Hello,

We sell pool equipment to private owners, and we need a cordless tracked robot that cleans their pools without a cable or hose. It must clean the floor, the walls and the waterline of pools up to 2.5 m deep, with 100 m² of surface, on one charge. We plan 20,000 a year.

It should run for 2 hours. Our 22.2 V battery platform is fixed. The robot may draw 80 W at that voltage, and it charges from our present 25.2 V, 2.5 A charger, whose plug takes two 2 mm pins, 5 mm apart. The water is chlorinated and up to 30 °C warm, and the robot often lies in the sun beside the pool. We need IP68, and every sealed unit is to pass a leak test at 0.5 bar before it ships.

The filter should hold back grit of 0.2 mm and take at least 3.5 litres, or 1 kg of wet debris. At least 120 litres a minute should pass through it. Owners must be able to empty it with wet hands, without tools and without turning the robot over.

People pull the robot out at the pool's edge while it is still full of water, so whatever they lift it by must bear 200 N. It has to fit our storage crate, 540 mm long, 460 mm wide and 260 mm high inside, and weigh no more than 11 kg when drained.

The maker has its own assembly hall and test tank. It has regular suppliers for castings, sheet metal, turned and milled parts, extrusions, plastic and rubber mouldings, thermoforming, wire forms, cut foam, electronics and standard parts.

Please send us a design that we can take to tooling.

Kind regards

## Design

**What holds a robot on a wall**

The wall sets the hardest terms. A robot that weighs much in water can't climb, and one that floats can't clean the floor. I aim for about 2 N of weight in water. My estimate of the pieces is 8.8 kg, and I declare 9.6 kg to leave an allowance. They displace about 8.6 litres: 86 N down and 84 N up.

The same pump that draws water through the filter can press the robot on the wall, if its jet leaves through the top. A second thruster would need another motor and seal. At 150 litres a minute, eleven open outlet slots of about 3,900 mm² in all would give 0.0025² × 1000 / 0.0039 = 1.6 N. With about 1 N of suction at the mouth and a friction of 0.55, that grips with 1.4 N, and the robot slides down. So a ring under the grille leads the jet through the five middle slots, 1,450 mm². It leaves at 1.7 m/s and presses with 4.3 N, and the grip becomes 2.9 N.

The largest share of the lift, some 30 N, comes from the dry box that I need anyway. Two foam floats of 56 x 150 x 35 on its lid add about 5 N. Without them the robot would be some 7 N heavy and could not climb. They sit forward and keep the nose light, so that it rises at the foot of a wall. Two small stainless plates set the last of the trim.

**One dry box, three shafts**

Battery, main board and motors could each have their own housing, but every housing adds a joint and cables in the water. I put them all in one PC-ABS box, 238 x 127 and 94 deep under its lid. Only three shafts leave it, each through two lip seals with grease between them.

The leak test loads the lid with 0.05 MPa × 30,300 mm² = 1.5 kN, or 95 N on each of sixteen screws. A moulded silicone cord of 3.1 in a groove of 2.3 is squeezed by 0.8. I expect the joint to open by about 0.4 in the test, so contact remains, though not much of it.

The pump motor hangs from a stainless flange in a tower on the lid. The flange is wetted outside and carries off about 16 W. A plastic flange would keep that heat in the box.

**Tracks and roller from the same two motors**

Each track needs about 0.8 N m at its large wheel under water, by my estimate. A 37 mm gearmotor is rated at 1.5 N m and gives 1.05 N m when held to 0.75 A. On the wheel's own axis that leaves little reserve, and 90 rpm would mean 0.6 m/s. With 13 teeth driving 39, the wheel gets up to 2.9 N m after losses and turns at 30 rpm. Its 48 track teeth of 8.5 pitch then give 0.2 m/s.

The pinion slides on the motor's flat and runs in its own bush in the chassis, so most of the tooth load of 1.05 / 0.00975 = 108 N stays off the gearbox. The acetal wheel runs on an HDPE bush over a stub of the chassis, since HDPE doesn't swell in water. Track pull, tooth load and a quarter of the weight come to some 170 N. That is 0.14 MPa on the bush, and about 4 MPa in bending at the stub's root.

A brush roller with its own motor would need a fourth sealed shaft. Instead the wheel's hub gear drives an idler, and this the roller, at 90 rpm. The rubber fins reach a radius of 38, with the axis 37 above the floor. Their tips move at 0.36 m/s against the track's 0.2, so they scrub. Each half turns with its own track, so they follow the robot when it turns.

**A basket that lifts out of the top**

Dirty water enters a mouth of 160 x 24 in the floor, passes a rubber flap into the basket, goes out through 180 micron mesh into the hull, and leaves through the pump. A filter door below would be simpler, but the owner would have to turn the robot over. So the basket stands behind the box under a hinged lid. Inside it measures 198 x 130 at the top and 176 deep; less the inlet's throat, that leaves 3.9 litres. Foam gaskets at its rim and round the mouth keep water from passing beside it.

The lid's latch opens with one finger. The start button carries a magnet over a Hall switch on a potted board, so nothing that moves has to be sealed there.

**Twenty thousand a year**

At this volume nearly every shaped piece is moulded, which asks for even walls and a draft of 0.6° or more on most faces. Shell, panel, lid and covers are ASA, for sun and chlorine. Chassis and box are PC-ABS, for toughness, and the handle is a blend of ASA and PC, for toughness in the sun. Wheels and latch are acetal, and the driving gears PBT-GF30. Tracks, flaps, scraper and fins are EPDM. The flange is metal injection moulded, the ballast stamped, and the roller's tubes are cut from PVC pipe. Motors, battery, seals, sealed connectors, mesh, pins and stainless screws are bought.

A full robot weighs 9.6 kg plus some 11 litres of water, which gives the 200 N. Four 4.2 screws run from the chassis's towers through the shell into the handle. The robot hangs nose down, so the pull runs rearward, 22 above their seat, and the rows lie 20 apart. That puts 200 × 22 / 20 / 2 = 110 N on each front screw, which goes 12.5 mm into the boss, 9 of it with full thread.

**Leads and assembly**

Battery, motor and pump leads stay inside the box. The charging lead and the button's lead plug into two sealed M12 sockets in its lid. No lead crosses a moving joint. Inside, the leads from the lid have enough slack for it to stand on edge beside the box.

The box is built and closed first, with pump, duct and floats. It goes into the chassis after gaskets, charging socket and ballast. The top is built aside, plugged in by a spiral lead, set on, and screwed at the rear together with the handle. Then the roller goes in from below, and gears, wheels, tracks, covers and caps from the sides. The shell's two front screws follow; a driver reaches them past the roller's ends. The charging cap goes on last. The grille comes off with two screws, so the impeller can be cleared from above.

**Check against the brief**

- Crate: met. 484 long over the cleats, 410 wide over the wheel caps, 231.5 high at the grille; the crate takes 540 x 460 x 260.
- Mass: met, at 8.8 kg estimated and 9.6 kg declared, against 11 kg. The climb needs the lower figure: each 100 g more, without more volume, costs 1 N.
- Two hours: to be tested. 115 Wh / 53 W estimated is a little over 2.1 hours. A pack aged below 92% of its capacity falls short, so the draw must fall or the buyer be asked for larger cells.
- 100 m²: to be tested. 240 mm of brush × 0.2 m/s × 2 hours covers 346 m², about three passes, but climbing is slower. A strip of 16.5 mm between the roller's halves isn't brushed, so the controller's lanes must overlap it.
- 80 W: met in normal work, at an estimated 53 W. The motors' current limits add up to 3.6 A, which is 80 W at 22.2 V, the voltage for which the brief sets the limit. A freshly charged pack at 25.2 V can give 91 W at the same current.
- Charger: met. The socket has the two 2 mm pins, 5 mm apart, for its plug and bears 30 V and 5 A; the sealed connector at the box bears 4 A. The charger gives 25.2 V and 2.5 A.
- Filter: met, with 180 micron mesh for grit of 0.2 mm, 3.9 litres for the 3.5 asked, and 1 kg on the two pegs of the basket's grip at under 1 MPa, where PP bears some 25.
- Flow: to be tested. I expect 135 of the pump's 150 litres a minute to pass the mesh; the rest enters by vents and gaps.
- Emptying: met, by latch, lid and lift-out basket.
- 200 N: to be tested on the handle. For the screws an upward pull on the bar is worse than the rearward one: 200 × 113 / 31 / 2 = 365 N on each rear screw, or about 3 MPa in the plastic round its thread, which bears some 30. The handle's arms, the towers and the deck under them have yet to be worked out.
- IP68 at 2.5 m and 0.5 bar: to be tested. The gasket has little margin. The shaft seals have less: their lips all face the water, and test air inside the box can lift them, so the inner one of each pair must be turned round.
- Water of 30 °C: to be tested. I expect the pump motor's can near 55 °C.
- Chlorine: to be tested. It attacks acetal; if wheels, latch, roller gears, roller hangers or charging cap turn brittle, they must be moulded in PBT.
- Sun: to be tested. A handle of PC-ABS would age faster outdoors than one with ASA. If it turned brittle, 20 kg could fall on someone's feet, so it is moulded in a blend of ASA and PC, and weathered handles must bear the 200 N too. The pack's heat has to be measured as well: above 45 °C it won't charge.
- Walls and waterline: to be tested on the walls, missed at the waterline. There is about 1 N to spare, and 160 g of sand in the basket uses it up. A full basket of leaves may climb; one of sand won't. So the controller cleans the walls first, while the basket is empty. At the waterline the nose ahead of the brush comes out of the water, and about half a litre of plastic and rubber in air costs some 5 N. That makes 7 N to hold, and the present jet would hold 5.5 N at best, even if it leaned rearward to push the robot up. So the jet must lean rearward and, at the waterline only, be stronger too; angle and power have to be worked out within the 80 W, and must still leave 120 litres a minute and the two hours. Trapped bubbles and the density of the PC-ABS also shift the trim, so the ballast's width is fixed on the first mouldings.
- 20,000 a year: not shown yet; not costed. The processes suit it, but cycle and assembly times have to be worked out, and the flange's metal injection moulding needs a new supplier.

The model below still has the weak, straight jet and the inner shaft seals facing the water, and may not go to tooling like that.

design.py (build123d, millimetres) builds the pieces and their assembly, and ends with product, the parts list, where each made piece names the folder of its shop programs. Its other words: bodies: what moves as one, the first standing still; joins: how the copies of a body hold; joints: a tree, each at 0 in the pose drawn; stops: copies that meet at the end of a range; couples: gears, screws, belts and cables; rolls: how it runs on the floor; springs: their two ends; cables: drawn only; order: each copy with the way it comes from, and how far; show: about six seconds of the product at work; along: threaded on before the wire is fixed; in_place: wound, tied or threaded where it sits; limbs: a latch, tab or flap that bends as part of its piece; carries: the load of its use; yearly: how many are made in a year; spec: the ratings, loads, sizes and flows of such a product; turn: leaves its place by turning; drives: what moves each axis; tools: tool points with their payload. Part 1 of 4:

FILE: design.py
"""Cordless tracked pool cleaning robot. x across, +y forward (the large wheels), z up; y = 0 on the axis of the large wheels."""

import functools
import math

from build123d import *


DRAFT = 0.6  # least draft of the mouldings; the small radii at the roots of their ribs are left out
CORNER_R = 4  # of flat blanks
SMALL, MEDIUM, LARGE = 2.9, 3.5, 4.2  # thread-forming screws
PILOT, CLEAR = 0.8, 1.12  # pilot and clearance holes, in screw diameters

# Tracks and wheels
TRACK_X, TRACK_WIDTH = 152, 40  # inner edge
BELT, CLEAT_HIGH, CLEAT_FOOT, CLEAT_TOP = 4.2, 3, 6.5, 3.5
PITCH, TRACK_TEETH, DRIVE_TEETH, REAR_TEETH = 8.5, 126, 48, 30  # inner teeth, two to a cleat
TOOTH_HIGH, TOOTH_FOOT, TOOTH_TOP, TOOTH_PLAY = 3.2, 4, 2.4, 0.3
TRACK_STRETCH = 0.01  # more than the rubber's tolerance of 0.7% and the bushes' play
DRIVE_R, REAR_R = (teeth * PITCH / math.tau for teeth in (DRIVE_TEETH, REAR_TEETH))
AXLE_Z, REAR_Z = (r + BELT / 2 + CLEAT_HIGH for r in (DRIVE_R, REAR_R))
SLACK = TRACK_TEETH * PITCH - math.pi * (DRIVE_R + REAR_R)
WHEELBASE = (SLACK + math.sqrt(SLACK**2 - 16 * (DRIVE_R - REAR_R) ** 2)) / 4  # what the track's length leaves between the axles
TILT = math.atan((DRIVE_R - REAR_R) / WHEELBASE)
WHEEL_X, WHEEL_WIDTH, WEB_Z, WEB, RIM = 153, 38, 16, 3.2, 2.9
STUB_D, STUB_WALL, BUSH_D, BUSH_FLANGE, HUB_D, PLAY = 26, 3, 32, 40, 38.6, 0.3
LUG_WIDE, LUG_LONG, STUB_BOSS_X, DISC_WALL = 5, 6, 170, 2.5
SPOKES, CAP_RING_R, BEAD, BEAD_Z, BARB_RAMP, TONGUE_WIDE = 6, 23.3, 0.7, 33, 2, 18
CAP_R, CAP_X, CAP_HIGH, CAP_RIBS = 61, 198, 7, 3
PRY_WIDE, PRY_HIGH = 10, 4.8  # a notch for a screwdriver in the cap's rim
COVER_X, COVER_HIGH, COVER_WALL, COVER_R, COVER_REAR_R, COVER_SEAT = 193, 8, 3, 65.5, 42, 4.5
COVER_PEGS = [(122, 26), (122, -26), (255, 18), (255, -18)]  # along and across the cover
COVER_CLIPS, CLIP_WIDE, BARB, PEG_X = (170, 236), 14, 0.8, 149  # a hand frees the clips through the basket's well

# Open gears
MODULE, HUB_TEETH, PINION_TEETH, SHIFT, BACKLASH = 1.5, 39, 13, 0.3, 0.08
GEAR_X, GEAR_WIDTH, GEAR_SHAFT_D, HEXAGON = 158, 10, 14, 10
GEAR_BUSH_D, GEAR_BUSH_FLANGE, GEAR_BUSH_LONG, GEAR_BUSH_LUG, THRUST_X = 17.6, 1.5, 12, 3, GEAR_X - 0.4
IDLER_SLEEVE, IDLER_WASHER = (8.2, 10, 7), (4.3, 12, 1)  # bore, outside, length
IDLER_PIN_X = THRUST_X + IDLER_SLEEVE[2]
CENTRES = MODULE * (HUB_TEETH + PINION_TEETH) / 2
SMALL_CENTRES = MODULE * (PINION_TEETH + 2 * SHIFT)
MOTOR_Y = -CENTRES

# Roller
ROLLER_Y, ROLLER_Z, ROLLER_R = 29, 37, 38  # the fins sweep 1 into the floor
TUBE_D, TUBE_WALL, FIN_RINGS, RING_LONG, FINS, RING_STRETCH = 50, 3.7, 5, 24, 12, 1.5
TUBE_BORE, TUBE_BORED, TUBE_LEAD, TUBE_CHAMFER = 43.2, 15, (1, 3), 0.5  # the pipe's own bore is 41.4 to 42.8; lead-in for the fin rings: deep, long
PLUG_FLANGE, JOURNAL_D, HANGER_WIDE, HANGER_Z, HANGER_SPAN, HANGER_FLANGE, HANGER_PILOT = 2, 18, 12, 82, 36, 2.8, 1
ROLLER_X = HANGER_WIDE / 2 + 0.25
ROLLER_LONG = FIN_RINGS * RING_LONG + 2 * PLUG_FLANGE
HANGERS = [k * (ROLLER_LONG + 2 * ROLLER_X) for k in (-1, 0, 1)]
ROLLER_OFF = math.hypot(ROLLER_Y, ROLLER_Z - AXLE_Z)
IDLER_ANGLE = math.atan2(ROLLER_Z - AXLE_Z, ROLLER_Y) - math.acos((CENTRES**2 + ROLLER_OFF**2 - SMALL_CENTRES**2) / (2 * CENTRES * ROLLER_OFF))
IDLER_Y, IDLER_Z = CENTRES * math.cos(IDLER_ANGLE), AXLE_Z + CENTRES * math.sin(IDLER_ANGLE)

# Chassis
FLOOR_Z, DECK_Z, COLLAR_Z, CHASSIS_WALL, PLATE = 16, 100, 141, 4.1, 3.6
SIDE_X, NOSE_Y, TAIL_Y, CHEEK_X, CHEEK_R = 147.8, 58, -373, 143.3, (62, 38)
TUB = [(SIDE_X, -10), (SIDE_X, -268), (117, -276), (117, -318)]  # right half of the tub's plan under the deck
COLLAR = (147.5, 55.6, -357.6, 0.765, 0.68)  # half width, front, rear, fullness of the front and rear corners
SEAL_THICK, SEAL_WIDE, SEAL_REBATE = 3, 6, 2.1  # a sponge strip, and how far inside the collar's foot it is stuck on
FRONT_TOWERS, FRONT_TOWER_Z, TOWER_TOP = [(s * 133.5, -1.5) for s in (-1, 1)], 146, 3  # a driver reaches them past the roller's ends
REAR_TOWERS = [(s * x, y) for s in (-1, 1) for x, y in ((129.5, -291), (128, -311))]
INLET_HALF, INLET_Y, INLET_LONG, INLET_R, INLET_Z, MOUTH_WALL = 80, -214, 24, 4, 36, 3
GUIDE_RIBS, GUIDE_PLAY, GUIDE_FLARE, GUIDE_TOP_Z = (39, -279), 1.4, 11, 62  # lead the basket on to the mouth: x of those in front and behind, y of those beside it
FLAP, PLUG_D = 2, 4  # rubber flaps and their pull-through plugs
SCRAPER_Y, SCRAPER_PLUGS = -243, (-110, -55, 0, 55, 110)
FLOOR_DRAIN, NOSE_DRAIN, DRAIN_PLUGS = (54, -262), (66, 14), (-26, 0, 26)  # the nose is lowest when the robot hangs by its handle
AIR_HOLES = [(0, -364), *((s * x, y) for s in (-1, 1) for x, y in ((71, -364), (125, -364), (137, -342), (124, 50)))]  # no air stays under the deck
GUIDE_X, GUIDE_WALL, GUIDE_RAMP_Z = TRACK_X - 1, 2.4, 85  # rings that keep the tracks off the shell
BALLAST_X, BALLAST_Y, BALLAST_Z, BALLAST_SIZE, BALLAST_HOLES, BALLAST_HOLE_D = 122, -208, 30, (20, 104, 3), 76, 4.5

# Shell: height, half width, front, rear, and how full the front and rear corners are
SKIN = [
    (128, 152, 61.5, -361.5, 0.80, 0.68),
    (140, 151, 59.5, -361, 0.77, 0.68),
    (157, 149, 55, -360, 0.71, 0.67),
    (176, 145, 44, -358.5, 0.63, 0.64),
    (193, 141, 32, -355.5, 0.53, 0.61),
    (203, 137, 22, -351, 0.49, 0.60),
    (210, 131.5, 11, -343, 0.47, 0.58),
    (215, 120, -3, -333, 0.47, 0.57),
    (218, 103, -15, -323, 0.47, 0.57),
    (219.5, 84, -25, -313, 0.47, 0.57),
]
RIM_Z, LID_Z, SHELL_WALL, TOP_WALL = 138, 209.5, 3.5, 3
BAND_END_Y, PANEL_Y, LID_Y = -107, -135.5, -137.3
DECK_LINE = [(80, 178), (-57, 183), (-64, 186.5), (-72, 195), (BAND_END_Y + 0.5, 196.5), (BAND_END_Y, 205.5), (PANEL_Y, LID_Z), (-420, LID_Z)]  # top of the shell, from the side
SEAM_LINE = [(80, 197.5), *DECK_LINE[-3:]]  # lower edge of panel and lid
BAND_SUNK, BAND_WALL, PANEL_STEP = 0.8, 2.4, 0.5
PANEL_SCREWS, PANEL_RIB_Z = [(-76, 0), (76, 0), (-110, -92), (110, -92)], 209.5
WELL_Z, WELL_RIM = 198, 9
SHELL_VENTS, SHELL_VENT_D = [(86.5, -150), (120, -150), (85, -325)], 3.2  # at the deck's highest places, under the lid
DUCT_SEAT_Z, DUCT_GASKET, GROMMET_Z, GROMMET = 200, (72.2, 88, 4), 179.6, (16.5, 21, 2)  # grommet: hole, flanges, wall
SIDE_CREASE_Y, BAND_BEVEL = -176, 2.5
SOCKET_Y, SOCKET_Z, SOCKET_X, SOCKET_TAB, SOCKET_FLAT, KNOB_D, KNOB_LONG, HOOD_X = -99, 155, 147, 2.1, 11.3, 24, 12, 153
HOOD = [(0, 3.5), (0.8, 5.8), (2.7, 8.4), (5.8, 12.5), (9, 18), (12, 25)]  # how far in from its face, how far out from the cap
TAB_R, FLUTES = 16.7, 12

# Outlet, grille and button
POD_FOOT, POD_TOP = (218, 86, -22, -154, 28), (226.5, 74.5, -55, -142, 14)  # height, half width, front, rear, corner radius
PUMP_Y, BASIN_HALF, BASIN_LONG, BASIN_Z = -98.5, 71, 79, 212
GRILLE_Z, SLOTS, SLOT_PITCH, SLOT_WIDE = 231.5, 11, 12.6, 5.4
JET_D, JET_WALL, JET_WEB, GRILLE_SOLE = 68.8, 2, 11, 2.2  # a ring under the grille, and half the width in which it runs into the walls
BUTTON_Y, BUTTON_SIZE, BUTTON_TRAVEL, BUTTON_PLAY = -42.5, (46, 9), 2, 0.2
POD_SLOPE = (POD_TOP[0] - POD_FOOT[0]) / (POD_FOOT[2] - POD_TOP[2])
BUTTON_Z = POD_FOOT[0] + POD_SLOPE * (POD_FOOT[2] - BUTTON_Y) + BUTTON_TRAVEL  # flush with the pod when it is pressed
LIGHT_Y, LIGHT_SIZE = -30, (60, 3)
HOUSING_Y, HOUSING_Z, HOUSING_EAR, HOUSING_SCREW_X, BUTTON_SPRING_X = -38.5, 213, 2.2, 44, 17
BUTTON_BOARD, BUTTON_BOARD_Z, BUTTON_SPRING = (62, 20), 207.7, (4, 0.4, 8)  # spring: outside, wire, fitted length
HOUSING_ROOF, HOUSING_PLAY, HOUSING_LEDGE = 1.9, 0.3, 1  # over the button board, round it, and the width of its seat

# Lid, latch and handle
LID_CROWN, CREASE_X, LID_NOTCH = 0.9, 84, (128.5, -261)
HINGE_X, HINGE_Y, HINGE_Z, PIN_D, PIN_HOLE, EYE_R, NECK_R, NECK_WIDE, LID_OPENS = 97, -115, 211, 3, 3.1, 3.6, (24, 41), 4.6, 110
NECK_HEEL, CRADLES = 14, (-4.9, 4.9)  # how far the neck's foot reaches forward of its leg's axis; the pin's bearings beside it
HINGE_PIN, LATCH_PIN = 16, 90  # loose in their holes, and shut in at both ends
LATCH_PLAN, LATCH_DISH = [(30, -323.5), (43.5, -342), (38, -350)], (-337.5, 50, 22, 1.6)  # dish: y, length, radius, depth
LATCH_TOP = [(-321, 222), (-328.5, 224), (-335, 222), (-343, 218.5), (-354, 214.5)]
LATCH_Y, LATCH_Z, LATCH_OPENS, LIP_Y, HOOK_WIDE, CRADLE_X = -327.5, 210, 10, -331.3, 14, 42  # the pin lies just ahead of the paddle's crest
KEEPER_Z, KEEPER_THICK, KEEPER_SCREW, LATCH_SPRING_AT, LATCH_SPRING = 204.5, 2.5, (50, -321), (15, -320), (5.5, 0.6, 8)
HANDLE_Y, HANDLE_Z = -280, 176
HANDLE = [  # outlines, as for the shell
    (170, 146.6, 0, -407.3, 0.5, 0.49),
    (182, 144.4, 0, -406.6, 0.5, 0.49),
    (193, 141.5, 0, -405.3, 0.5, 0.50),
    (203, 137.5, 0, -402.5, 0.5, 0.52),
    (210, 133, 0, -398.5, 0.5, 0.54),
    (214, 128.5, 0, -393.8, 0.5, 0.55),
]
HANDLE_GAP, GRIP_Y, GRIP = (123.2, -380.2, 0.47), -316, 1.6  # the opening for the hand: half width, rear, fullness
VENT_Y, VENT_SIZE = -396.5, (30, 2.6)

# Sealed box and pump
BOX_HALF, BOX_FRONT, BOX_REAR, BOX_Z, BOX_RIM_Z, BOX_WALL, FLANGE, FLANGE_THICK = 118.8, -14.5, -141, 24, 118, 4, 13, 4.3
BOX_SCREW_X, BOX_SCREW_Y, BOX_SCREW_OFF, BOX_BOSS_Z, GUSSET = (-115, -69, -23, 23, 69, 115), (-68, -108), 6.5, 103, 2.4  # along the sides and the ends, and how far outside the wall
BOX_SCREW_ROWS, BOX_SCREW_ENDS = (BOX_FRONT + BOX_SCREW_OFF, BOX_REAR - BOX_SCREW_OFF), (-BOX_HALF - BOX_SCREW_OFF, BOX_HALF + BOX_SCREW_OFF)
BOX_SCREWS = [(x, y) for x in BOX_SCREW_X for y in BOX_SCREW_ROWS] + [(x, y) for x in BOX_SCREW_ENDS for y in BOX_SCREW_Y]
BOX_FEET = [(x, y) for x in (-98, 98) for y in (-32, -124)]
GROOVE_WIDE, GROOVE_DEEP, CORD = 3.8, 2.3, (2.5, 3.1)
MOTOR_X, MOTOR_D, MOTOR_SHAFT, MOTOR_SHAFT_LONG, MOTOR_BOSS, BOLT_CIRCLE = 114, 37, 8, 28, 16, 31
MOTOR_PAD_X, MOTOR_SEAL, PINION_X = 118.6, (8, 18, 5), 130.5
SADDLE_X, BOX_RIB_X, CAN_D = 38, 52, 35.8  # a motor's can lies in a saddle of the box, and under a rib of its lid
PACK_Y, PACK_SIZE, PAD_SIZE, TRAY, TRAY_LEG_Z = -99, (112, 70, 38), (100, 40, 3), 2.6, 40
PACK_Z = BOX_Z + BOX_WALL
TRAY_Z = PACK_Z + PACK_SIZE[2] + 0.7 * PAD_SIZE[2]  # the foam pad is squeezed by 30%
TRAY_LEGS = [(x, PACK_Y + y) for x in (-68, 68) for y in (-24, 24)]
BOARD_AT, BOARD_SIZE, BOARD_HOLES, BOARD_THICK = (69, PACK_Y, 78), (84, 68), (76, 60), 1.6
SOCKETS = {"battery": (-34, 13), "charger": (-19, -28), "left motor": (-25, 28.5), "right motor": (-7, 28.5), "pump": (-29, -6), "button": (11, 28.5)}  # on the main board
BUTTON_LEAD_X = -12
DESICCANT_AT, DESICCANT_SIZE = (-95, PACK_Y), (24, 50, 14)
BOX_LID, PUMP_Z, PUMP_D, PUMP_LONG, PUMP_SHAFT, PUMP_SHAFT_LONG, PUMP_BOSS, PUMP_SEAL = 4, 150, 42, 66, 6, 38, 17, (6, 16, 5)
PUMP_PLATE, PUMP_SKIRT, PUMP_TOWER_D, PUMP_EARS, PUMP_RING, PUMP_RING_DEEP = 3, (46.2, 8), 53.6, 32.5, (46, 2), 2.9
IMPELLER_Z, IMPELLER_D, BLADES, BLADE_SPAN, BLADE_LEAD = 170, 66, 3, 96, 42
DUCT_D, DUCT_Z, DUCT_FOOT_Z, DUCT_SOLE = 68, 162, 136, 2.6
GUARD_RINGS, GUARD_SPOKES, GUARD_WALL, GUARD_HIGH = (17.5, 26), 4, 1.8, 5
DUCT_LEGS = [(x, PUMP_Y + y) for x in (-36, 36) for y in (-30, 30)]
PORTS, PORT_D, PORT_RING = [(-30, -36), (30, -36), (0, -36)], 16.2, (16.1, 20, 1.5)  # M16 x 1.5: charging lead, button lead, air valve
FLOAT_X, FLOAT_Y, FLOAT_Z, FLOAT_SIZE, FLOAT_PEGS = 84, -83, 129, (56, 150, 35), (-42, 42)  # they keep the nose light, so that it can mount a wall

# Filter basket
BASKET_HALF, BASKET_FRONT, BASKET_REAR, BASKET_R, BASKET_Z, BASKET_WALL, BASKET_DRAFT = 102, -168, -304, 22, FLOOR_Z + PLATE + 4, 3, 2
BASKET_RIM_Z, BASKET_GRIP_Z, THROAT_Z, MESH = WELL_Z + 2.1, 211, 58, 0.3
BASKET_GASKET = (1.4, WELL_RIM - 1, 3)  # from and to, outside the basket's wall; thickness
FLAP_Y, FLAP_PLUGS, FLAP_OPENS, BASKET_LIFT = -196, (-66, -22, 22, 66), 70, 200
MOUTH_GASKET = (INLET_HALF + 11.2, FLAP_Y + 12.8, INLET_Y - INLET_LONG / 2 - 12.8, 8, 6)  # half width, front, rear, corner radius, thickness
LID_FRAME, FRAME_VENT, GRIP_PEG_X = (5.2, 7), 4, BASKET_HALF + 1.8  # the frame's faces, outside the basket's wall


# Features that the mouldings share


def lean(height, draft=DRAFT):
    return abs(height) * math.tan(math.radians(draft))


def post(x, y, d, z0, z1, draft=DRAFT):
    """A round boss or hole, d across at z0, that narrows toward z1."""
    plane = Plane((x, y, z0), x_dir=(1, 0, 0), z_dir=(0, 0, z1 - z0))
    return Solid.make_cone(d / 2, d / 2 - lean(z1 - z0, draft), abs(z1 - z0), plane) if draft else Solid.make_cylinder(d / 2, abs(z1 - z0), plane)


def spigot(d, z0, z1, lead_in=0.6):
    """A post on the axis, with a chamfer at its free end z1."""
    r, way = d / 2 - lean(z1 - z0), math.copysign(lead_in, z1 - z0)
    return turned([(0, z0), (d / 2, z0), (r, z1 - way), (r - lead_in, z1), (0, z1)])


def pad(x0, x1, y0, y1, z0, z1, r=0, draft=DRAFT):
    """A block, rib or pocket with that outline at z0, and corners of radius r, that narrows toward z1."""
    with BuildPart() as block:
        with BuildSketch():
            with Locations(((x0 + x1) / 2, (y0 + y1) / 2)):
                RectangleRounded(abs(x1 - x0), abs(y1 - y0), r) if r else Rectangle(abs(x1 - x0), abs(y1 - y0))
        extrude(amount=abs(z1 - z0), taper=draft)
    return Pos(0, 0, z0) * (block.part if z1 > z0 else block.part.mirror(Plane.XY))


def across(points, x0, x1):
    """An outline (y, z) seen from the side, drawn through from x0 to x1."""
    return Solid.extrude(Face(Wire.make_polygon([(x0, y, z) for y, z in points])), (x1 - x0, 0, 0))


def turned(points):
    """An outline (radius, z) revolved about z."""
    return Solid.revolve(Face(Wire.make_polygon([(r, 0, z) for r, z in points])), 360, Axis.Z)


def shifted(points, by):
    """An open line of straight runs, moved to its left."""
    ways = [(Vector(b) - Vector(a)).normalized() for a, b in zip(points, points[1:])]
    normals = [Vector(-way.Y, way.X) for way in ways]
    moved = [Vector(p) + (a + b) * (by / (1 + a.dot(b))) for p, a, b in zip(points, normals[:1] + normals, normals + normals[-1:])]
    return [(p.X, p.Y) for p in moved]


def under(line, less=0):
    """All that lies below a line (y, z) that runs from front to rear."""
    line = shifted(line, less)
    return across([*line, (line[-1][0], -60), (line[0][0], -60)], -260, 260)


def height_on(line, y):
    return next(z0 + (z1 - z0) * (y - y0) / (y1 - y0) for (y0, z0), (y1, z1) in zip(line, line[1:]) if y1 <= y <= y0)


def both(*shapes):
    """Features of the right side, with those of the left."""
    return [*shapes, *(shape.mirror(Plane.YZ) for shape in shapes)]


def outward(side, x, y, z, angle=0):
    """A place on the left (-1) or right (1) side: z points out of the robot, x forward and up by the angle."""
    return Plane((side * x, y, z), x_dir=(0, math.cos(math.radians(angle)), math.sin(math.radians(angle))), z_dir=(side, 0, 0)).location


def screw_hole(x, y, size, z0, z1):
    """The pilot hole of a thread-forming screw that enters at z0, with its lead-in."""
    return post(x, y, PILOT * size, z0, z1, 0.55).fuse(post(x, y, size + 0.2, z0, z0 + math.copysign(0.6, z1 - z0), 45))


def plan(z, half, front, rear, full_front, full_rear):
    """The body's outline at one height: straight sides between four flowing corners."""
    nose, tail = 0.8 * half, 0.9 * half
    right = [
        [(0, front), (full_front * half, front), (half, front), (half, front - (1 - full_front) * nose), (half, front - nose)],
        [(half, front - nose), (half, rear + tail)],
        [(half, rear + tail), (half, rear + (1 - full_rear) * tail), (half, rear), (full_rear * half, rear), (0, rear)],
    ]
    curves = right + [[(-x, y) for x, y in reversed(curve)] for curve in reversed(right)]
    return Wire([Edge.make_bezier(*((x, y, z) for x, y in curve)) for curve in curves])


def refined(values):
    """The values, and one between each two that lies on a smooth curve through them."""
    v = [3 * (values[0] - values[1]) + values[2], *values, 3 * (values[-1] - values[-2]) + values[-3]]
    return [x for a, b, c, d in zip(v, v[1:], v[2:], v[3:]) for x in (b, (9 * (b + c) - a - d) / 16)] + [values[-1]]


def flowing(rows, inset=0):
    """A smooth body through outlines at rising heights, or what lies inset under its surface."""
    rows, outlines = list(zip(*map(refined, zip(*rows)))), []
    for k, (z, half, front, rear, *full) in enumerate(rows):
        low, high = rows[max(k - 1, 0)], rows[min(k + 1, len(rows) - 1)]
        rise, runs = high[0] - low[0], [abs(high[i] - low[i]) for i in (1, 2, 3)]
        drop = inset * runs[0] / math.hypot(rise, runs[0])
        side, nose, tail = ((inset * math.hypot(rise, run) - drop * run) / rise for run in runs)
        outlines.append(plan(z - drop, half - side, front - nose, rear + tail, *full))
    return Solid.make_loft(outlines)


def walled(outline, steps):
    """A body with straight walls between copies of an outline (half width, front, rear, fullness) at steps (height, growth)."""
    half, front, rear, *full = outline
    return Solid.make_loft([plan(z, half + more, front + more, rear - more, *full) for z, more in steps], ruled=True)


@functools.cache
def skin(inset=0):
    return flowing(SKIN, inset)


def gear(teeth, shift, z0, z1):
    """Involute teeth of 20 degrees with the first on +x, drafted from z0 to z1."""
    pitch = MODULE * teeth / 2
    base, tip, root = pitch * math.cos(math.radians(20)), pitch + MODULE * (1 + shift), pitch - MODULE * (1.25 - shift)
    involute = lambda r: math.tan(a := math.acos(min(base / r, 1))) - a
    at_base = (MODULE * (math.pi / 2 + 2 * shift * math.tan(math.radians(20))) - BACKLASH) / (2 * pitch) + involute(pitch)
    outlines = []
    for z, less in ((z0, 0), (z1, lean(z1 - z0))):
        radii = [root - less, *(base + (tip - less - base) * f for f in (0.05, 0.35, 0.7, 1))]
        flank = [(r, at_base - involute(r) - 1.15 * less / r) for r in radii]
        point = lambda r, a: (r * math.cos(a), r * math.sin(a), z)
        edges = []
        for k in range(teeth):
            middle, (foot, top) = k * math.tau / teeth, (flank[0], flank[-1])
            edges += [
                Edge.make_spline([point(r, middle - a) for r, a in flank]),
                Edge.make_line(point(top[0], middle - top[1]), point(top[0], middle + top[1])),
                Edge.make_spline([point(r, middle + a) for r, a in reversed(flank)]),
                Edge.make_line(point(foot[0], middle + foot[1]), point(foot[0], middle + math.tau / teeth - foot[1])),
            ]
        outlines.append(Wire(edges))
    return Solid.make_loft(outlines, ruled=True)


def meshed(teeth_a, angle_a, way, teeth_b):
    """The angle of a gear's first tooth, if it lies in the direction way from one whose first tooth stands at angle_a."""
    return way + 180 + 180 / teeth_b - (angle_a - way) * teeth_a / teeth_b


def d_bore(d, flat, z0, z1, draft=0):
    """The bore for a shaft with a flat toward +x; flat is the size over it."""
    return post(0, 0, d, z0, z1, draft) & pad(-d, flat - d / 2, -d, d, z0, z1, 0, draft)


def hexagon(flats, z0, z1, draft=DRAFT):
    corners = [Vector((flats / 2 - less) / math.cos(math.pi / 6), 0, z) for z, less in ((z0, 0), (z1, lean(z1 - z0, draft)))]
    return Solid.make_loft([Wire.make_polygon([corner.rotate(Axis.Z, 60 * k) for k in range(6)]) for corner in corners], ruled=True)


# Shell, panel, lid and handle


def hand_gap(steps):
    half, rear, full = HANDLE_GAP
    return walled((half, 0, rear, 0.5, full), steps)


def arch(x, r):
    """The outline round the charging cap, open toward the shell's rim."""
    splay, low = math.radians(4), SKIN[0][0] - 3
    dy, dz = r * math.cos(splay), r * math.sin(splay)
    foot = dy + (SOCKET_Z + dz - low) * math.tan(splay)
    point = lambda y, z: (-x + lean(z - low, 1) - lean(SOCKET_Z - low, 1), SOCKET_Y + y, z)
    corners = [point(dy, SOCKET_Z + dz), point(foot, low), point(-foot, low), point(-dy, SOCKET_Z + dz)]
    return Wire([*(Edge.make_line(a, b) for a, b in zip(corners, corners[1:])), Edge.make_three_point_arc(corners[-1], point(0, SOCKET_Z + r), corners[0])])


def socket_notch():
    return Solid.extrude(Face(arch(HOOD_X + 6, KNOB_D / 2 + 0.8)), (26, 0, 0))


def basket_outline(more, z0, z1, draft=DRAFT):
    return pad(-BASKET_HALF - more, BASKET_HALF + more, BASKET_FRONT + more, BASKET_REAR - more, z0, z1, BASKET_R + more, draft)


def on_leg(along, down):
    """A place (y, z) on a swan neck's leg, which lies level when the lid is open."""
    point = Vector(along, -down).rotate(Axis.Z, LID_OPENS - 90)
    return HINGE_Y + point.X, HINGE_Z + point.Y


HEEL = on_leg(NECK_HEEL, math.sqrt(NECK_R[1] ** 2 - NECK_HEEL**2))
POCKET_R = NECK_R[1] + 1.2


def neck_pocket(inset):
    """The right swan neck swings in it; it is open to the basket's well and shut toward the hull."""
    wall, above = 0.7 * inset, LID_Z + 8
    half = NECK_WIDE / 2 + 0.6 + wall
    slot = pad(HINGE_X - half, HINGE_X + half, HEEL[0] + 1.5 + wall, BASKET_FRONT, above, HINGE_Z - POCKET_R - 5)
    disc = outward(1, 0, HINGE_Y, HINGE_Z) * post(0, 0, 2 * (POCKET_R + wall), HINGE_X - 10, HINGE_X + 10, 0)
    return slot & disc.fuse(pad(HINGE_X - 10, HINGE_X + 10, HINGE_Y, BASKET_FRONT - 5, above + 1, WELL_Z - inset, 0, 0))


@functools.cache
def shell_body(inset):
    with BuildPart() as body:
        add(skin(inset))
        if inset:
            add(Solid.make_loft([arch(HOOD_X - inset, KNOB_D / 2 + 4.5 - 0.5 * inset), arch(HOOD_X - 15 - inset, KNOB_D / 2 + 21 - 0.5 * inset)], ruled=True))
        else:
            add(Solid.make_loft([arch(HOOD_X - deep, KNOB_D / 2 + out) for deep, out in HOOD]))  # the hood round the charging cap blends into the side
        add(under(DECK_LINE, inset), mode=Mode.INTERSECT)
        floor, above = WELL_Z - inset, LID_Z + 8
        add(basket_outline(WELL_RIM + 0.5 + inset, above, floor, 1), mode=Mode.SUBTRACT)  # well for the basket's rim
        wide, rear = BASIN_HALF + 7 + inset, PUMP_Y - BASIN_LONG / 2 - 8 - inset
        add(pad(-wide, wide, -70, rear, above, floor, 16 + inset, 1), mode=Mode.SUBTRACT)  # well for the outlet's basin
        wide = KEEPER_SCREW[0] + 7 + inset
        add(pad(-wide, wide, BASKET_REAR, LIP_Y - 2 - inset, above, floor, 3 + inset, 1), mode=Mode.SUBTRACT)  # pocket for the latch
        wide = LATCH_PLAN[1][0] + 3 + inset
        add(pad(-wide, wide, BASKET_REAR - 14, TAIL_Y, above, floor, 0, 1), mode=Mode.SUBTRACT)  # room for a finger
        seats = pad(-180, 180, HANDLE_Y + 0.8 + inset, TAIL_Y - 20, above, HANDLE_Z - inset, 0, DRAFT)
        add(seats.cut(hand_gap([(HANDLE_Z - 6, -0.2 - inset), (above + 1, -0.8 - inset)])), mode=Mode.SUBTRACT)  # seats of the handle's arms
        add(both(neck_pocket(inset)), mode=Mode.SUBTRACT)
        add(post(0, PUMP_Y, DUCT_GASKET[1] + 0.6 - 2 * inset, 175, DUCT_SEAT_Z - inset))  # seat of the duct's gasket
    return body.part


def band_bevel(low, high):
    """Bevels the right side's edge between two corners (y, z) of the deck's line, down to the band's face."""
    a, b = (Vector(height_on([(row[0], row[1]) for row in reversed(SKIN)], z), y, z) for y, z in (low, high))
    along = (b - a).normalized()
    edge = Plane(a, x_dir=Vector(1, 0, 0) - along * along.X, z_dir=along)
    wedge = [(-BAND_SUNK, 0), (BAND_SUNK, -2 * BAND_BEVEL), (BAND_SUNK, 1), (-BAND_SUNK, 1)]
    return edge.location * Solid.extrude(Face(Wire.make_polygon([(x, y, -0.5) for x, y in wedge])), (0, 0, (b - a).length + 2))


def make_shell():
    with BuildPart() as shell:
        add(shell_body(0))
        add(shell_body(SHELL_WALL), mode=Mode.SUBTRACT)
        split(bisect_by=Plane.XY.offset(RIM_Z))
        add(both(band_bevel(*DECK_LINE[2:4]), band_bevel(*DECK_LINE[4:6])), mode=Mode.SUBTRACT)
        add(pad(-160, 160, SIDE_CREASE_Y, HANDLE_Y - 2, HANDLE_Z - 0.6, HANDLE_Z + 0.6, 0, 0).cut(skin(0.25)), mode=Mode.SUBTRACT)  # a crease runs on from the handle's edge
        land, top = 0.7 * SEAL_THICK - SEAL_REBATE, COLLAR_Z + SEAL_WIDE + 0.3
        add(walled(COLLAR, [(RIM_Z - 0.3, land + 1.6), (RIM_Z + 2, land + 0.05), (top, land - 0.03), (top + 3, land - 4)]), mode=Mode.SUBTRACT)  # the seal's land and its lead-in
        # bosses for the chassis's front towers, and cradles for the lid's pins
        x, y = FRONT_TOWERS[1]
        add(both(post(x, y, 9.4, 180, FRONT_TOWER_Z).fuse(pad(x, x + 18, y - 1.3, y + 1.3, 180, FRONT_TOWER_Z + 2)) & shell_body(SHELL_WALL / 2)))
        deck = height_on(DECK_LINE, HINGE_Y)
        add(both(*(pad(HINGE_X + x - 1.8, HINGE_X + x + 1.8, HINGE_Y - 4.6, HINGE_Y + 4.6, deck - 1.5, HINGE_Z + PIN_D / 2 + 0.15) for x in CRADLES)))
        cradle, end = PIN_D / 2 + 0.1, HINGE_PIN / 2 + 0.25
        add(both(*(pad(HINGE_X + k * end, HINGE_X + k * (end + 2), HINGE_Y - 3, HINGE_Y + 3, deck - 1.5, HINGE_Z + 1) for k in (-1, 1))))
        add(both(pad(HINGE_X - end + 0.5, HINGE_X + end - 0.5, HINGE_Y - cradle - 0.05, HINGE_Y + cradle + 0.05, HINGE_Z + 3, HINGE_Z - cradle)), mode=Mode.SUBTRACT)
        # the deck parts the pump's suction from the lid's seams: gaskets shut its openings for basket and duct, a grommet that for the button's plug
        add(basket_outline(1, WELL_Z + 1, WELL_Z - 6, 0), mode=Mode.SUBTRACT)
        hole, flange, wall = GROMMET
        lead_way = [post(BUTTON_LEAD_X, HOUSING_Y, d, z0, z1, 0) for d, z0, z1 in ((hole, 170, 190), (flange + 2, 170, GROMMET_Z), (flange + 2, GROMMET_Z + wall, 190))]
        add([post(0, PUMP_Y, DUCT_D + 8.6, 175, DUCT_SEAT_Z + 1), *lead_way], mode=Mode.SUBTRACT)
        # what stays open: the hook's hole, air vents, and a drain in each swan neck's pocket
        add(pad(-HOOK_WIDE / 2 - 0.5, HOOK_WIDE / 2 + 0.5, LIP_Y, LIP_Y - 7, WELL_Z - 5, WELL_Z + 1, 0, 0), mode=Mode.SUBTRACT)
        add(both(*(post(x, y, SHELL_VENT_D, LID_Z - 5, LID_Z + 1, 0) for x, y in SHELL_VENTS)), mode=Mode.SUBTRACT)
        add(both(post(HINGE_X, HINGE_Y, 3, HINGE_Z - POCKET_R - 4, HINGE_Z - POCKET_R + 1, 0)), mode=Mode.SUBTRACT)
        add(socket_notch(), mode=Mode.SUBTRACT)
        # flat seats under the panel's screws, and the screws' holes
        add([post(x, y, 10, height_on(DECK_LINE, y) - 1.5, panel_seat(y)) for x, y in PANEL_SCREWS])
        add([post(x, y, CLEAR * MEDIUM, panel_seat(y) - 1, LID_Z + 1, 0) for x, y in PANEL_SCREWS], mode=Mode.SUBTRACT)
        add([post(x, y, CLEAR * LARGE, HANDLE_Z - 5, HANDLE_Z + 1, 0) for x, y in REAR_TOWERS], mode=Mode.SUBTRACT)
        add([screw_hole(x, y, LARGE, FRONT_TOWER_Z, FRONT_TOWER_Z + 29) for x, y in FRONT_TOWERS], mode=Mode.SUBTRACT)
    return shell.part


def panel_seat(y):
    """Where the head of a panel screw bears, under the shell's deck."""
    return round(height_on(DECK_LINE, y) - SHELL_WALL - 0.9, 1)


def make_band():
    with BuildPart() as band:
        add(skin(BAND_SUNK) & under(SEAM_LINE))
        add(skin(BAND_SUNK + BAND_WALL) & under(SEAM_LINE, BAND_WALL), mode=Mode.SUBTRACT)
        split(bisect_by=Plane.XZ.offset(-BAND_END_Y - 0.7), keep=Keep.BOTTOM)
        add(under(DECK_LINE), mode=Mode.SUBTRACT)
        # the flange under the panel, with two eyes round the panel's bosses
        eyes = [pad(x - 9, x + 9, y - 9, y + 30, 170, 215, 6, 0) for x, y in PANEL_SCREWS[:2]]
        add(walled((126, 11, -340, 0.47, 0.5), [(175, 0), (212, 0)]).cut(*eyes), mode=Mode.SUBTRACT)
        add([post(x, y, 9, 190, 212, 0) for x, y in PANEL_SCREWS[:2]], mode=Mode.SUBTRACT)
    return band.part


def rounded_plan(z, half, front, rear, r, less=0):
    with BuildSketch(Plane.XY.offset(z)) as outline:
        with Locations((0, (front + rear) / 2)):
            RectangleRounded(2 * (half - less), front - rear - 2 * less, r - less)
    return outline.sketch.wire()


def pod_outline(more, z0, z1):
    _, half, front, rear, r = POD_FOOT
    return pad(-half - more, half + more, front + more, rear - more, z0, z1, r + more, 0)


@functools.cache
def panel_body(inset):
    with BuildPart() as body:
        add(skin(inset))
        steps = [(POD_FOOT[0] - 6, *POD_FOOT[1:], -0.3), (*POD_FOOT, 0), (*POD_TOP, 0)]
        add(Solid.make_loft([rounded_plan(z - inset, *size, less + inset / 3) for z, *size, less in steps], ruled=True))  # the raised outlet
        half, long = BASIN_HALF + inset, BASIN_LONG / 2 + inset
        add(pad(-half, half, PUMP_Y - long, PUMP_Y + long, POD_TOP[0] + 1, BASIN_Z - inset, 11 + inset, 1), mode=Mode.SUBTRACT)  # basin under the grille
    return body.part


def button_outline(more, z0, z1, draft=DRAFT):
    half, long = BUTTON_SIZE[0] / 2 + more, BUTTON_SIZE[1] / 2 + more
    return pad(-half, half, -long, long, z0, z1, 3 + more, draft)


def light_outline(more, z0, z1, draft=DRAFT):
    half, long = LIGHT_SIZE[0] / 2 + more, LIGHT_SIZE[1] / 2 + more
    return pad(-half, half, LIGHT_Y - long, LIGHT_Y + long, z0, z1, 0.9 + more, draft)


GRILLE_SCREW_X = (SLOTS // 2 - 1) * SLOT_PITCH
BUTTON_STOP_Z = HOUSING_Z + BUTTON_TRAVEL + 2


def make_panel():
    with BuildPart() as panel:
        add(panel_body(0))
        add(skin(-PANEL_STEP).split(Plane.XY.offset(LID_Z + PANEL_STEP), Keep.BOTTOM))  # a low border runs on from the lid's edge
        add(panel_body(TOP_WALL), mode=Mode.SUBTRACT)
        add(under(SEAM_LINE), mode=Mode.SUBTRACT)
        add(pad(-160, 160, PANEL_Y, TAIL_Y, 190, 240, 0, 0).cut(pod_outline(0, 185, 245)), mode=Mode.SUBTRACT)
        # bosses, the button's guide, caps over the lid's pins and the lid's stops
        hanging = [post(x, y, 8.4, 219, 175).cut(under(DECK_LINE)) for x, y in PANEL_SCREWS]
        hanging += both(post(HOUSING_SCREW_X, BUTTON_Y, 6.4, 226, HOUSING_Z))
        hanging += [Pos(0, BUTTON_Y) * button_outline(3.6, 226, HOUSING_Z)]
        hanging += both(*(pad(HINGE_X + x - 1.5, HINGE_X + x + 1.5, PANEL_Y + 0.5, HINGE_Y + 22, 219, HINGE_Z + PIN_D / 2 + 0.15) for x in CRADLES))
        hanging += both(pad(HINGE_X + CRADLES[0], HINGE_X + CRADLES[1], HINGE_Y - 19.6, HINGE_Y - 16, 219, HINGE_Z + EYE_R))
        x, y = PANEL_SCREWS[-1]  # ribs lead the lid's push on its stops into the basin's wall and the screws
        hanging += both(pad(BASIN_HALF + 1.5, x, y - 1, y + 1, POD_TOP[0], PANEL_RIB_Z), *(pad(BASIN_HALF + 1.5, x - 8, y + dy - 1, y + dy + 1, POD_TOP[0], PANEL_RIB_Z) for dy in (12, 22)))
        hanging += both(*(pad(HINGE_X + dx - 1.1, HINGE_X + dx + 1.1, BAND_END_Y + 1, NOSE_Y, 219, PANEL_RIB_Z - 7) for dx in CRADLES))
        add(Compound(hanging) & panel_body(TOP_WALL / 2))
        floor = BASIN_Z - TOP_WALL
        foot = DUCT_SEAT_Z + 0.7 * DUCT_GASKET[2]
        add(post(0, PUMP_Y, DUCT_D + 11.5, floor + 1, foot).cut(post(0, PUMP_Y, DUCT_D + 7.2, foot, floor + 2, 2)))  # collar round the duct, which presses its gasket
        add(both(post(GRILLE_SCREW_X, PUMP_Y, 6.4, floor + 1, BASIN_Z - 10)))
        add(post(0, PUMP_Y, JET_D, floor - 1, BASIN_Z + 1, 0), mode=Mode.SUBTRACT)
        guide = [button_outline(BUTTON_PLAY - 0.3, BUTTON_STOP_Z - 2, 228), button_outline(BUTTON_PLAY + 1.6, HOUSING_Z, BUTTON_STOP_Z)]
        add([Pos(0, BUTTON_Y) * room for room in guide], mode=Mode.SUBTRACT)
        add(light_outline(0, 214, 224, 0), mode=Mode.SUBTRACT)
        add(both(screw_hole(GRILLE_SCREW_X, PUMP_Y, SMALL, BASIN_Z, BASIN_Z - 8.4), screw_hole(HOUSING_SCREW_X, BUTTON_Y, SMALL, HOUSING_Z, 221.4)), mode=Mode.SUBTRACT)
        add([screw_hole(x, y, MEDIUM, height_on(DECK_LINE, y) - 0.2, top) for (x, y), top in zip(PANEL_SCREWS, (210.5, 210.5, 214.5, 214.5))], mode=Mode.SUBTRACT)
    return panel.part


def grille_body(share):
    """The grille's outside (0) or its hollow (1), about the middle of its foot."""
    high = GRILLE_Z - BASIN_Z
    steps = [(-share, 0.6 + 2.3 * share), (high - 5 - 0.6 * share, 0.8 + 2.3 * share), (high - 1.8 - 2.2 * share, 2.6 + 1.6 * share), (high - 3 * share, 8.5 + 0.3 * share)]
    return Solid.make_loft([rounded_plan(z, BASIN_HALF, BASIN_LONG / 2, -BASIN_LONG / 2, 11, less) for z, less in steps], ruled=True)


def grille_slots():
    """Their flares run out over the grille's front and rear edges; they stop on top of the jet's ring."""
    high = GRILLE_Z - BASIN_Z
    with BuildPart() as slot:
        for down, long, more in ((7, -9, -0.3), (3.4, -8.7, -0.05), (2.4, -3, 0.1), (0.9, 1, 1.3), (-0.1, 4, 4.2)):
            with BuildSketch(Plane.XY.offset(high - down)):
                SlotOverall(BASIN_LONG + long, SLOT_WIDE + more, rotation=90)
        loft(ruled=True)
    ring = post(0, 0, JET_D + 2 * JET_WALL + 0.6, 0, high - 3, 0).fuse(pad(-1.5 * SLOT_PITCH, 1.5 * SLOT_PITCH, -BASIN_LONG, BASIN_LONG, 0, high - 3, 0, 0))
    return [(Pos((k - SLOTS // 2) * SLOT_PITCH, 0) * slot.part).cut(ring) for k in range(SLOTS)]


def grille_wells():
    return both(post(GRILLE_SCREW_X, 0, 6.4, GRILLE_Z - BASIN_Z + 1, GRILLE_SOLE))


def make_grille():
    """Comes off from above, so that the impeller can be cleared or drawn out through the duct."""
    roof = GRILLE_Z - BASIN_Z - 2.5
    with BuildPart() as grille:
        add(grille_body(0))
        add(grille_body(1), mode=Mode.SUBTRACT)
        # a ring leads the whole jet through the five middle slots, 1450 mm2, and two crossed vanes take its swirl out
        add(post(0, 0, JET_D + 2 * JET_WALL, roof, 0))
        add([pad(-half, half, -BASIN_LONG / 2, BASIN_LONG / 2, roof, foot) & grille_body(0.5) for half, foot in ((JET_WEB, 0), (1.5 * SLOT_PITCH, roof - 3))])
        add(post(0, 0, JET_D, 0, roof - 0.5), mode=Mode.SUBTRACT)
        with PolarLocations(0, 2, 45, 180):
            add(pad(-JET_D / 2 - 0.5, JET_D / 2 + 0.5, -JET_WALL / 2, JET_WALL / 2, roof, 0))
        add(both(post(GRILLE_SCREW_X, 0, 10, roof, 0)))
        add([*grille_slots(), *grille_wells(), *both(post(GRILLE_SCREW_X, 0, CLEAR * SMALL, 0, GRILLE_SOLE, 0))], mode=Mode.SUBTRACT)
    return grille.part


def make_button():
    """z = 0 under its flange; its top follows the pod's slope."""
    high, seat = BUTTON_Z - HOUSING_Z - BUTTON_TRAVEL, BUTTON_SPRING[2] - BUTTON_TRAVEL
    with BuildPart() as button:
        add(button_outline(-0.3, 0, high + 2))
        split(bisect_by=Plane((0, 0, high), z_dir=(0, POD_SLOPE, 1)), keep=Keep.BOTTOM)
        fillet(button.faces().sort_by(Axis.Z)[-1].edges(), 1.2)
        add(button_outline(1.6, 0, 2))
        add(both(post(BUTTON_SPRING_X, 0, BUTTON_SPRING[0] + 0.6, 0, seat), post(BUTTON_SPRING_X, 0, 2.8, seat, high - 2.4)), mode=Mode.SUBTRACT)
        add(both(pad(4, BUTTON_SPRING_X - 4, -2.3, 2.3, 0, high - 2.6, 1)), mode=Mode.SUBTRACT)
        add([post(0, 0, 4.2, 0, 3), post(0, 0, 3, 3, high - 2.4)], mode=Mode.SUBTRACT)  # the magnet is bedded in epoxy
    return button.part


def housing_room(more, z0, z1, draft=DRAFT):
    half, long = (side / 2 + HOUSING_PLAY + more for side in BUTTON_BOARD)
    return pad(-half, half, HOUSING_Y - long, HOUSING_Y + long, z0, z1, 0.5 + max(more, 0), draft)


HOUSING_FOOT_Z = BUTTON_BOARD_Z - 5


def make_light_housing():
    """A clear cup that holds the button board."""
    with BuildPart() as housing:
        add(housing_room(2, HOUSING_FOOT_Z, HOUSING_Z))
        add(both(pad(30, HOUSING_SCREW_X + 4.5, BUTTON_Y - 4.5, BUTTON_Y + 4.5, HOUSING_Z - HOUSING_EAR, HOUSING_Z, 3)))
        add(light_outline(-0.2, HOUSING_Z - 1, 219.6))
        add(both(post(BUTTON_SPRING_X, BUTTON_Y, BUTTON_SPRING[0] - 2 * BUTTON_SPRING[1] - 0.4, HOUSING_Z - 1, HOUSING_Z + 2.5)))
        # the board lies on a ledge all round, which keeps the potting resin from its lamps
        seat = BUTTON_BOARD_Z + BOARD_THICK
        add([housing_room(0, HOUSING_FOOT_Z, seat), housing_room(-HOUSING_LEDGE, seat, HOUSING_Z - HOUSING_ROOF)], mode=Mode.SUBTRACT)
        add(both(post(HOUSING_SCREW_X, BUTTON_Y, CLEAR * SMALL, HOUSING_Z - 3, HOUSING_Z + 1, 0)), mode=Mode.SUBTRACT)
    return housing.part


def make_button_board():
    with BuildPart() as board:
        with BuildSketch():
            Rectangle(*BUTTON_BOARD)
        extrude(amount=BOARD_THICK)
    return board.part


def latch_outline(more, z0, z1, draft, front=0):
    with BuildPart() as block:
        with BuildSketch(Plane.XY.offset(z0)) as outline:
            right = [(x, y + (front if k == 0 else 0)) for k, (x, y) in enumerate(LATCH_PLAN)]
            Polygon(*[(-x, y) for x, y in right], *reversed(right), align=None)
            fillet(outline.vertices(), 7)
            if more:
                offset(amount=more)
        extrude(amount=z1 - z0, taper=draft)
    return block.part

def neck_outline():
    """A swan neck from the side: the eye, the leg, the bow round the panel's edge, and a web on to the lid's frame."""
    (inner, outer), top, web = NECK_R, HINGE_Z + 6.3, BASKET_TOP_Z + 0.5
    knee = on_leg(-EYE_R, math.sqrt(inner**2 - EYE_R**2))
    throat = (LID_Y + 0.25, HINGE_Z - math.sqrt(inner**2 - (LID_Y + 0.25 - HINGE_Y) ** 2))
    nape = (HINGE_Y - math.sqrt(outer**2 - (web - HINGE_Z) ** 2), web)
    with BuildSketch() as outline:
        with BuildLine():
            Polyline(nape, (BASKET_FRONT - 2, web), (BASKET_FRONT - 2, top), (LID_Y, top), throat)
            RadiusArc(throat, knee, -inner)
            Line(knee, on_leg(-EYE_R, 0))
            ThreePointArc(on_leg(-EYE_R, 0), on_leg(0, -EYE_R), on_leg(EYE_R, 0))
            Line(on_leg(EYE_R, 0), HEEL)
            RadiusArc(HEEL, nape, outer)
        make_face()
        fillet([outline.vertices().sort_by_distance(corner)[0] for corner in (knee, nape)], 3)
    return Plane.YZ * outline.sketch.face()


def swan_neck():
    with BuildPart() as neck:
        extrude(Pos(HINGE_X, 0, 0) * neck_outline(), amount=NECK_WIDE, both=True)
        add(pad(HINGE_X - NECK_WIDE / 2, HINGE_X + NECK_WIDE / 2, -180, -80, HINGE_Z + 7, HINGE_Z - NECK_R[1] - 1), mode=Mode.INTERSECT)
        add(basket_outline(LID_FRAME[0] + 0.8, BASKET_TOP_Z, 221, 0), mode=Mode.SUBTRACT)
        with Locations((HINGE_X, HINGE_Y, HINGE_Z)):
            Cylinder(PIN_HOLE / 2, 10, rotation=(0, 90, 0), mode=Mode.SUBTRACT)
    return neck.part


def lid_outline(more, z0, z1):
    _, *outline = next(row for row in SKIN if row[0] >= LID_Z)
    return walled(outline, [(z0, more), (z1, more - lean(z1 - z0))])


def make_lid():
    with BuildPart() as lid:
        crown = pad(-CREASE_X - 4, CREASE_X + 4, 0, TAIL_Y, LID_Z - 2, LID_Z + 14, 0, 20)
        add(lid_outline(-0.4, LID_Z, LID_Z + 13))
        split(bisect_by=Plane.XZ.offset(-LID_Y))
        add(skin(-LID_CROWN), mode=Mode.INTERSECT)
        add(pad(-170, 170, 0, TAIL_Y, LID_Z - 1, LID_Z + 15, 0, 0).cut(crown).cut(skin(0)), mode=Mode.SUBTRACT)  # lower beside the two creases
        add(skin(TOP_WALL), mode=Mode.SUBTRACT)
        add(pod_outline(0.9, 200, 230), mode=Mode.SUBTRACT)
        add(both(pad(LID_NOTCH[0], 140, LID_NOTCH[1] - 1.5, LID_NOTCH[1] + 1.5, LID_Z - 1, LID_Z + 6, 1, 0)), mode=Mode.SUBTRACT)
        # a frame shuts the basket and presses it on its gaskets; a slot in its front and its rear, up to the roof, lets the basket's air out to the lid's seams
        frame = basket_outline(LID_FRAME[1], 220, BASKET_TOP_Z).cut(basket_outline(LID_FRAME[0] + 0.2, BASKET_TOP_Z - 1, 221))
        add(frame.cut(pad(-FRAME_VENT / 2, FRAME_VENT / 2, 0, TAIL_Y, BASKET_TOP_Z - 1, 221)) & skin(TOP_WALL / 2))
        # swan necks, and cradles and bosses for the latch
        add(both(swan_neck()))
        low = LATCH_Z - PIN_D / 2 - 0.1
        hanging = both(pad(CRADLE_X - 1.6, CRADLE_X + 1.6, LATCH_Y - 4.2, LATCH_Y + 4.2, 220, low), post(*KEEPER_SCREW, 6.4, 220, KEEPER_Z))
        add(Compound(hanging) & skin(TOP_WALL / 2))
        add(both(pad(CRADLE_X - 2.5, CRADLE_X + 3.5, LATCH_Y - PIN_D / 2 - 0.12, LATCH_Y + PIN_D / 2 + 0.12, low - 1, 2 * LATCH_Z - low)), mode=Mode.SUBTRACT)
        add(both(screw_hole(*KEEPER_SCREW, SMALL, KEEPER_Z, 215)), mode=Mode.SUBTRACT)
        add(latch_outline(0.8, 205, 226, 0, front=1.2), mode=Mode.SUBTRACT)
    return lid.part


def below_paddle(less):
    """All that lies under the latch's finger face, or less beneath it."""
    line = shifted(LATCH_TOP, less)
    with BuildPart() as block:
        with BuildSketch(Plane.YZ.offset(-90)):
            with BuildLine():
                Spline(*line)
                Polyline(line[-1], (line[-1][0] - 40, line[-1][1]), (line[-1][0] - 40, 140), (line[0][0] + 40, 140), (line[0][0] + 40, line[0][1]), line[0])
            make_face()
        extrude(amount=180)
    return block.part


HOOK_Y, HOOK_Z = LIP_Y + 1.5, WELL_Z - SHELL_WALL - 0.3  # tip of the barb, 1.5 under the shell's lip
PADDLE_Z = KEEPER_Z + LATCH_SPRING[2]


def paddle_hollow(share):
    return latch_outline(-2.2 * share, PADDLE_Z - 1, 226, 1) & below_paddle(3.8 * share)


def make_latch():
    dish_y, long, r, deep = LATCH_DISH
    slope = math.atan2(LATCH_TOP[2][1] - LATCH_TOP[3][1], LATCH_TOP[2][0] - LATCH_TOP[3][0])
    with BuildPart() as latch:
        add(latch_outline(0, PADDLE_Z, 226, 1))
        add(below_paddle(0), mode=Mode.INTERSECT)
        fillet(latch.faces().sort_by(Axis.Z)[-1].edges(), 2)
        with BuildSketch(Plane((0, dish_y - (r - deep) * math.sin(slope), height_on(LATCH_TOP, dish_y) + (r - deep) * math.cos(slope)))) as dish:
            SlotOverall(long + 2 * r, 2 * r)
            split(bisect_by=Plane.XZ)
        revolve(axis=Axis(dish.workplanes[0].origin, (1, 0, 0)), mode=Mode.SUBTRACT)
        add(paddle_hollow(1), mode=Mode.SUBTRACT)
        # ears, hook with its lead-in, and a tab under the lid for the springs, whose pegs end the swing
        x, y = LATCH_SPRING_AT
        add([pad(-x - 4, x + 4, y + 3.5, LATCH_PLAN[0][1] - 1, PADDLE_Z, PADDLE_Z + 2.2, 0)])
        hook = [(HOOK_Y + 0.4, 226), (HOOK_Y, KEEPER_Z), (HOOK_Y - 0.1, KEEPER_Z - KEEPER_THICK), (LIP_Y - 0.2, WELL_Z + 0.8), (LIP_Y - 0.3, HOOK_Z)]
        hook += [(HOOK_Y, HOOK_Z), (HOOK_Y - 0.1, HOOK_Z - 0.6), (LIP_Y - 1.2, HOOK_Z - 5), (LIP_Y - 2.4, HOOK_Z - 5), (LIP_Y - 2.8, 226)]
        gap = (y - LATCH_Y + 1.55) * math.sin(math.radians(LATCH_OPENS)) - (LATCH_Z - KEEPER_Z - 1.5) * (1 - math.cos(math.radians(LATCH_OPENS)))
        add(both(post(x, y, 3.2, PADDLE_Z, KEEPER_Z + gap)))
        hanging = [across(hook, -HOOK_WIDE, HOOK_WIDE) & pad(-HOOK_WIDE / 2, HOOK_WIDE / 2, -320, -350, 226, 185)]
        hanging += both(pad(22, 25.4, LATCH_Y - 4, LATCH_Y + 3.5, 226, LATCH_Z - 3.6))
        add(Compound(hanging) & below_paddle(3))
        with Locations((0, LATCH_Y, LATCH_Z)):
            Cylinder(PIN_HOLE / 2, 70, rotation=(0, 90, 0), mode=Mode.SUBTRACT)
    return latch.part


def make_latch_keeper():
    """Shuts the latch's pin in, seats its springs and stops its hook."""
    x, y = LATCH_SPRING_AT
    with BuildPart() as keeper:
        add(pad(-KEEPER_SCREW[0] - 4.5, KEEPER_SCREW[0] + 4.5, y + 5, HOOK_Y, KEEPER_Z - KEEPER_THICK, KEEPER_Z, 3, 0))
        add(both(pad(CRADLE_X - 1.4, CRADLE_X + 1.4, HOOK_Y + 0.2, LATCH_Y + 4, KEEPER_Z - 1, LATCH_Z - PIN_D / 2 - 0.1)))
        add(both(pad(LATCH_PIN / 2 + 0.25, LATCH_PIN / 2 + 2.1, HOOK_Y + 0.2, LATCH_Y + 2, KEEPER_Z - 1, LATCH_Z + 0.3)))
        add(both(post(x, y, LATCH_SPRING[0] + 3.2, KEEPER_Z - 1, KEEPER_Z + 1.5).cut(post(x, y, LATCH_SPRING[0] + 0.5, KEEPER_Z + 2, KEEPER_Z))))
        add(both(post(*KEEPER_SCREW, CLEAR * SMALL, KEEPER_Z - 3, KEEPER_Z + 1, 0)), mode=Mode.SUBTRACT)
    return keeper.part


@functools.cache
def handle_body(share):
    """The handle with its grip (0) or its hollow (1)."""
    with BuildPart() as body:
        add(flowing(HANDLE, 3 * share))
        add(pad(-170, 170, HANDLE_Y - 3 * share, -430, HANDLE_Z - share, 218), mode=Mode.INTERSECT)
        wall = 4.2 * share
        add(hand_gap([(166, wall), (211, wall + 0.6), (215, wall + 3)]), mode=Mode.SUBTRACT)
        add(lid_outline(0.4 + 2.6 * share, LID_Z - 0.3 - 2.6 * share, 218), mode=Mode.SUBTRACT)
        if share:
            split(bisect_by=Plane.XY.offset(HANDLE[-1][0] - 4 * share), keep=Keep.BOTTOM)
    return body.part


@functools.cache
def grip_zone():
    top = HANDLE[-1][0] - GRIP - 0.2
    with BuildPart() as zone:
        add(hand_gap([(HANDLE_Z + 6, GRIP + 0.2), (top, GRIP + 0.8)]))
        add(walled((127.3, 0, -392.4, 0.5, 0.54), [(top, 0), (top + 4, 0.1)]))
        add(pad(-170, 170, GRIP_Y, -430, 220, HANDLE_Z), mode=Mode.INTERSECT)
    return zone.part


def handle_vent():
    """Lets the air out of the hollow bar."""
    return pad(-VENT_SIZE[0] / 2, VENT_SIZE[0] / 2, VENT_Y - VENT_SIZE[1] / 2, VENT_Y + VENT_SIZE[1] / 2, 216, 202, 1.1)


def make_handle():
    with BuildPart() as handle:
        add(handle_body(0))
        add(handle_body(1), mode=Mode.SUBTRACT)
        # ribs, slit up to the roof so that the air of the whole bar reaches the vent, and screw bosses
        slit = hand_gap([(HANDLE_Z, 10.8), (213, 10.3)]).cut(hand_gap([(HANDLE_Z - 1, 6.8), (214, 7.3)]))
        inside = [half for x in (-84, -56, -28, 28, 56, 84) for half in pad(x - 1.1, x + 1.1, -350, -420, 212, HANDLE_Z + 3).cut(slit).solids()]
        inside += [post(x, y, 9.2, 212, HANDLE_Z) for x, y in REAR_TOWERS]
        add(Compound(inside) & handle_body(0.35))
        add([screw_hole(x, y, LARGE, HANDLE_Z, top) for (x, y), top in zip(REAR_TOWERS, 2 * (207.5, 209.5))], mode=Mode.SUBTRACT)
        add(grip_zone(), mode=Mode.SUBTRACT)
        add(handle_vent(), mode=Mode.SUBTRACT)
    return handle.part


def make_grip():
    with BuildPart() as grip:
        add(handle_body(0))
        add(grip_zone(), mode=Mode.INTERSECT)
    return grip.part


CAP_THREAD, CAP_TAPPED, CAP_DEEP = 18, 7.8, 9.7  # M18 x 1 of the charging socket


def cap_blank():
    """As moulded, with the hole for the tap."""
    with BuildPart() as blank:
        add(post(0, 0, KNOB_D, 0, KNOB_LONG, 1))
        fillet(blank.edges().group_by(Axis.Z)[-1], 2.5)
        with PolarLocations(KNOB_D / 2 + 0.9, FLUTES):
            add(post(0, 0, 4, KNOB_LONG + 1, 3), mode=Mode.SUBTRACT)  # for wet fingers
        add([post(0, 0, CAP_THREAD - 0.9, 0, CAP_DEEP), post(0, 0, CAP_THREAD + 0.6, 0, 0.9, 45)], mode=Mode.SUBTRACT)
    return blank.part


def make_charging_cap():
    with BuildPart() as cap:
        add(cap_blank())
        add(post(0, 0, CAP_THREAD, 0, CAP_TAPPED, 0), mode=Mode.SUBTRACT)
    return cap.part


# Chassis and running gear


def tub(inset, top):
    """The tub under the deck, or what lies inset inside it."""
    corners = [(0, TUB[0][1]), *TUB, (0, TUB[-1][1])]
    right = shifted(corners, lean(top - DECK_Z) - inset)[1:-1]
    with BuildPart() as block:
        with BuildSketch() as outline:
            Polygon(*[(-x, y) for x, y in right], *reversed(right), align=None)
            if inset:
                fillet(outline.vertices(), 2.5)
        extrude(amount=top - FLOOR_Z - inset * PLATE / CHASSIS_WALL, taper=DRAFT)
    return Pos(0, 0, top) * block.part.mirror(Plane.XY)


def tangent(point, centre, r, way):
    """Where a line from the point touches the circle."""
    angle = math.atan2(point[1] - centre[1], point[0] - centre[0]) + way * math.acos(r / math.dist(point, centre))
    return centre[0] + r * math.cos(angle), centre[1] + r * math.sin(angle)


FRONT_AXLE, REAR_AXLE = (0, AXLE_Z), (-WHEELBASE, REAR_Z)
GEAR_AXES, GEAR_BUSH_X = [(MOTOR_Y, AXLE_Z), (ROLLER_Y, ROLLER_Z)], THRUST_X - GEAR_BUSH_FLANGE
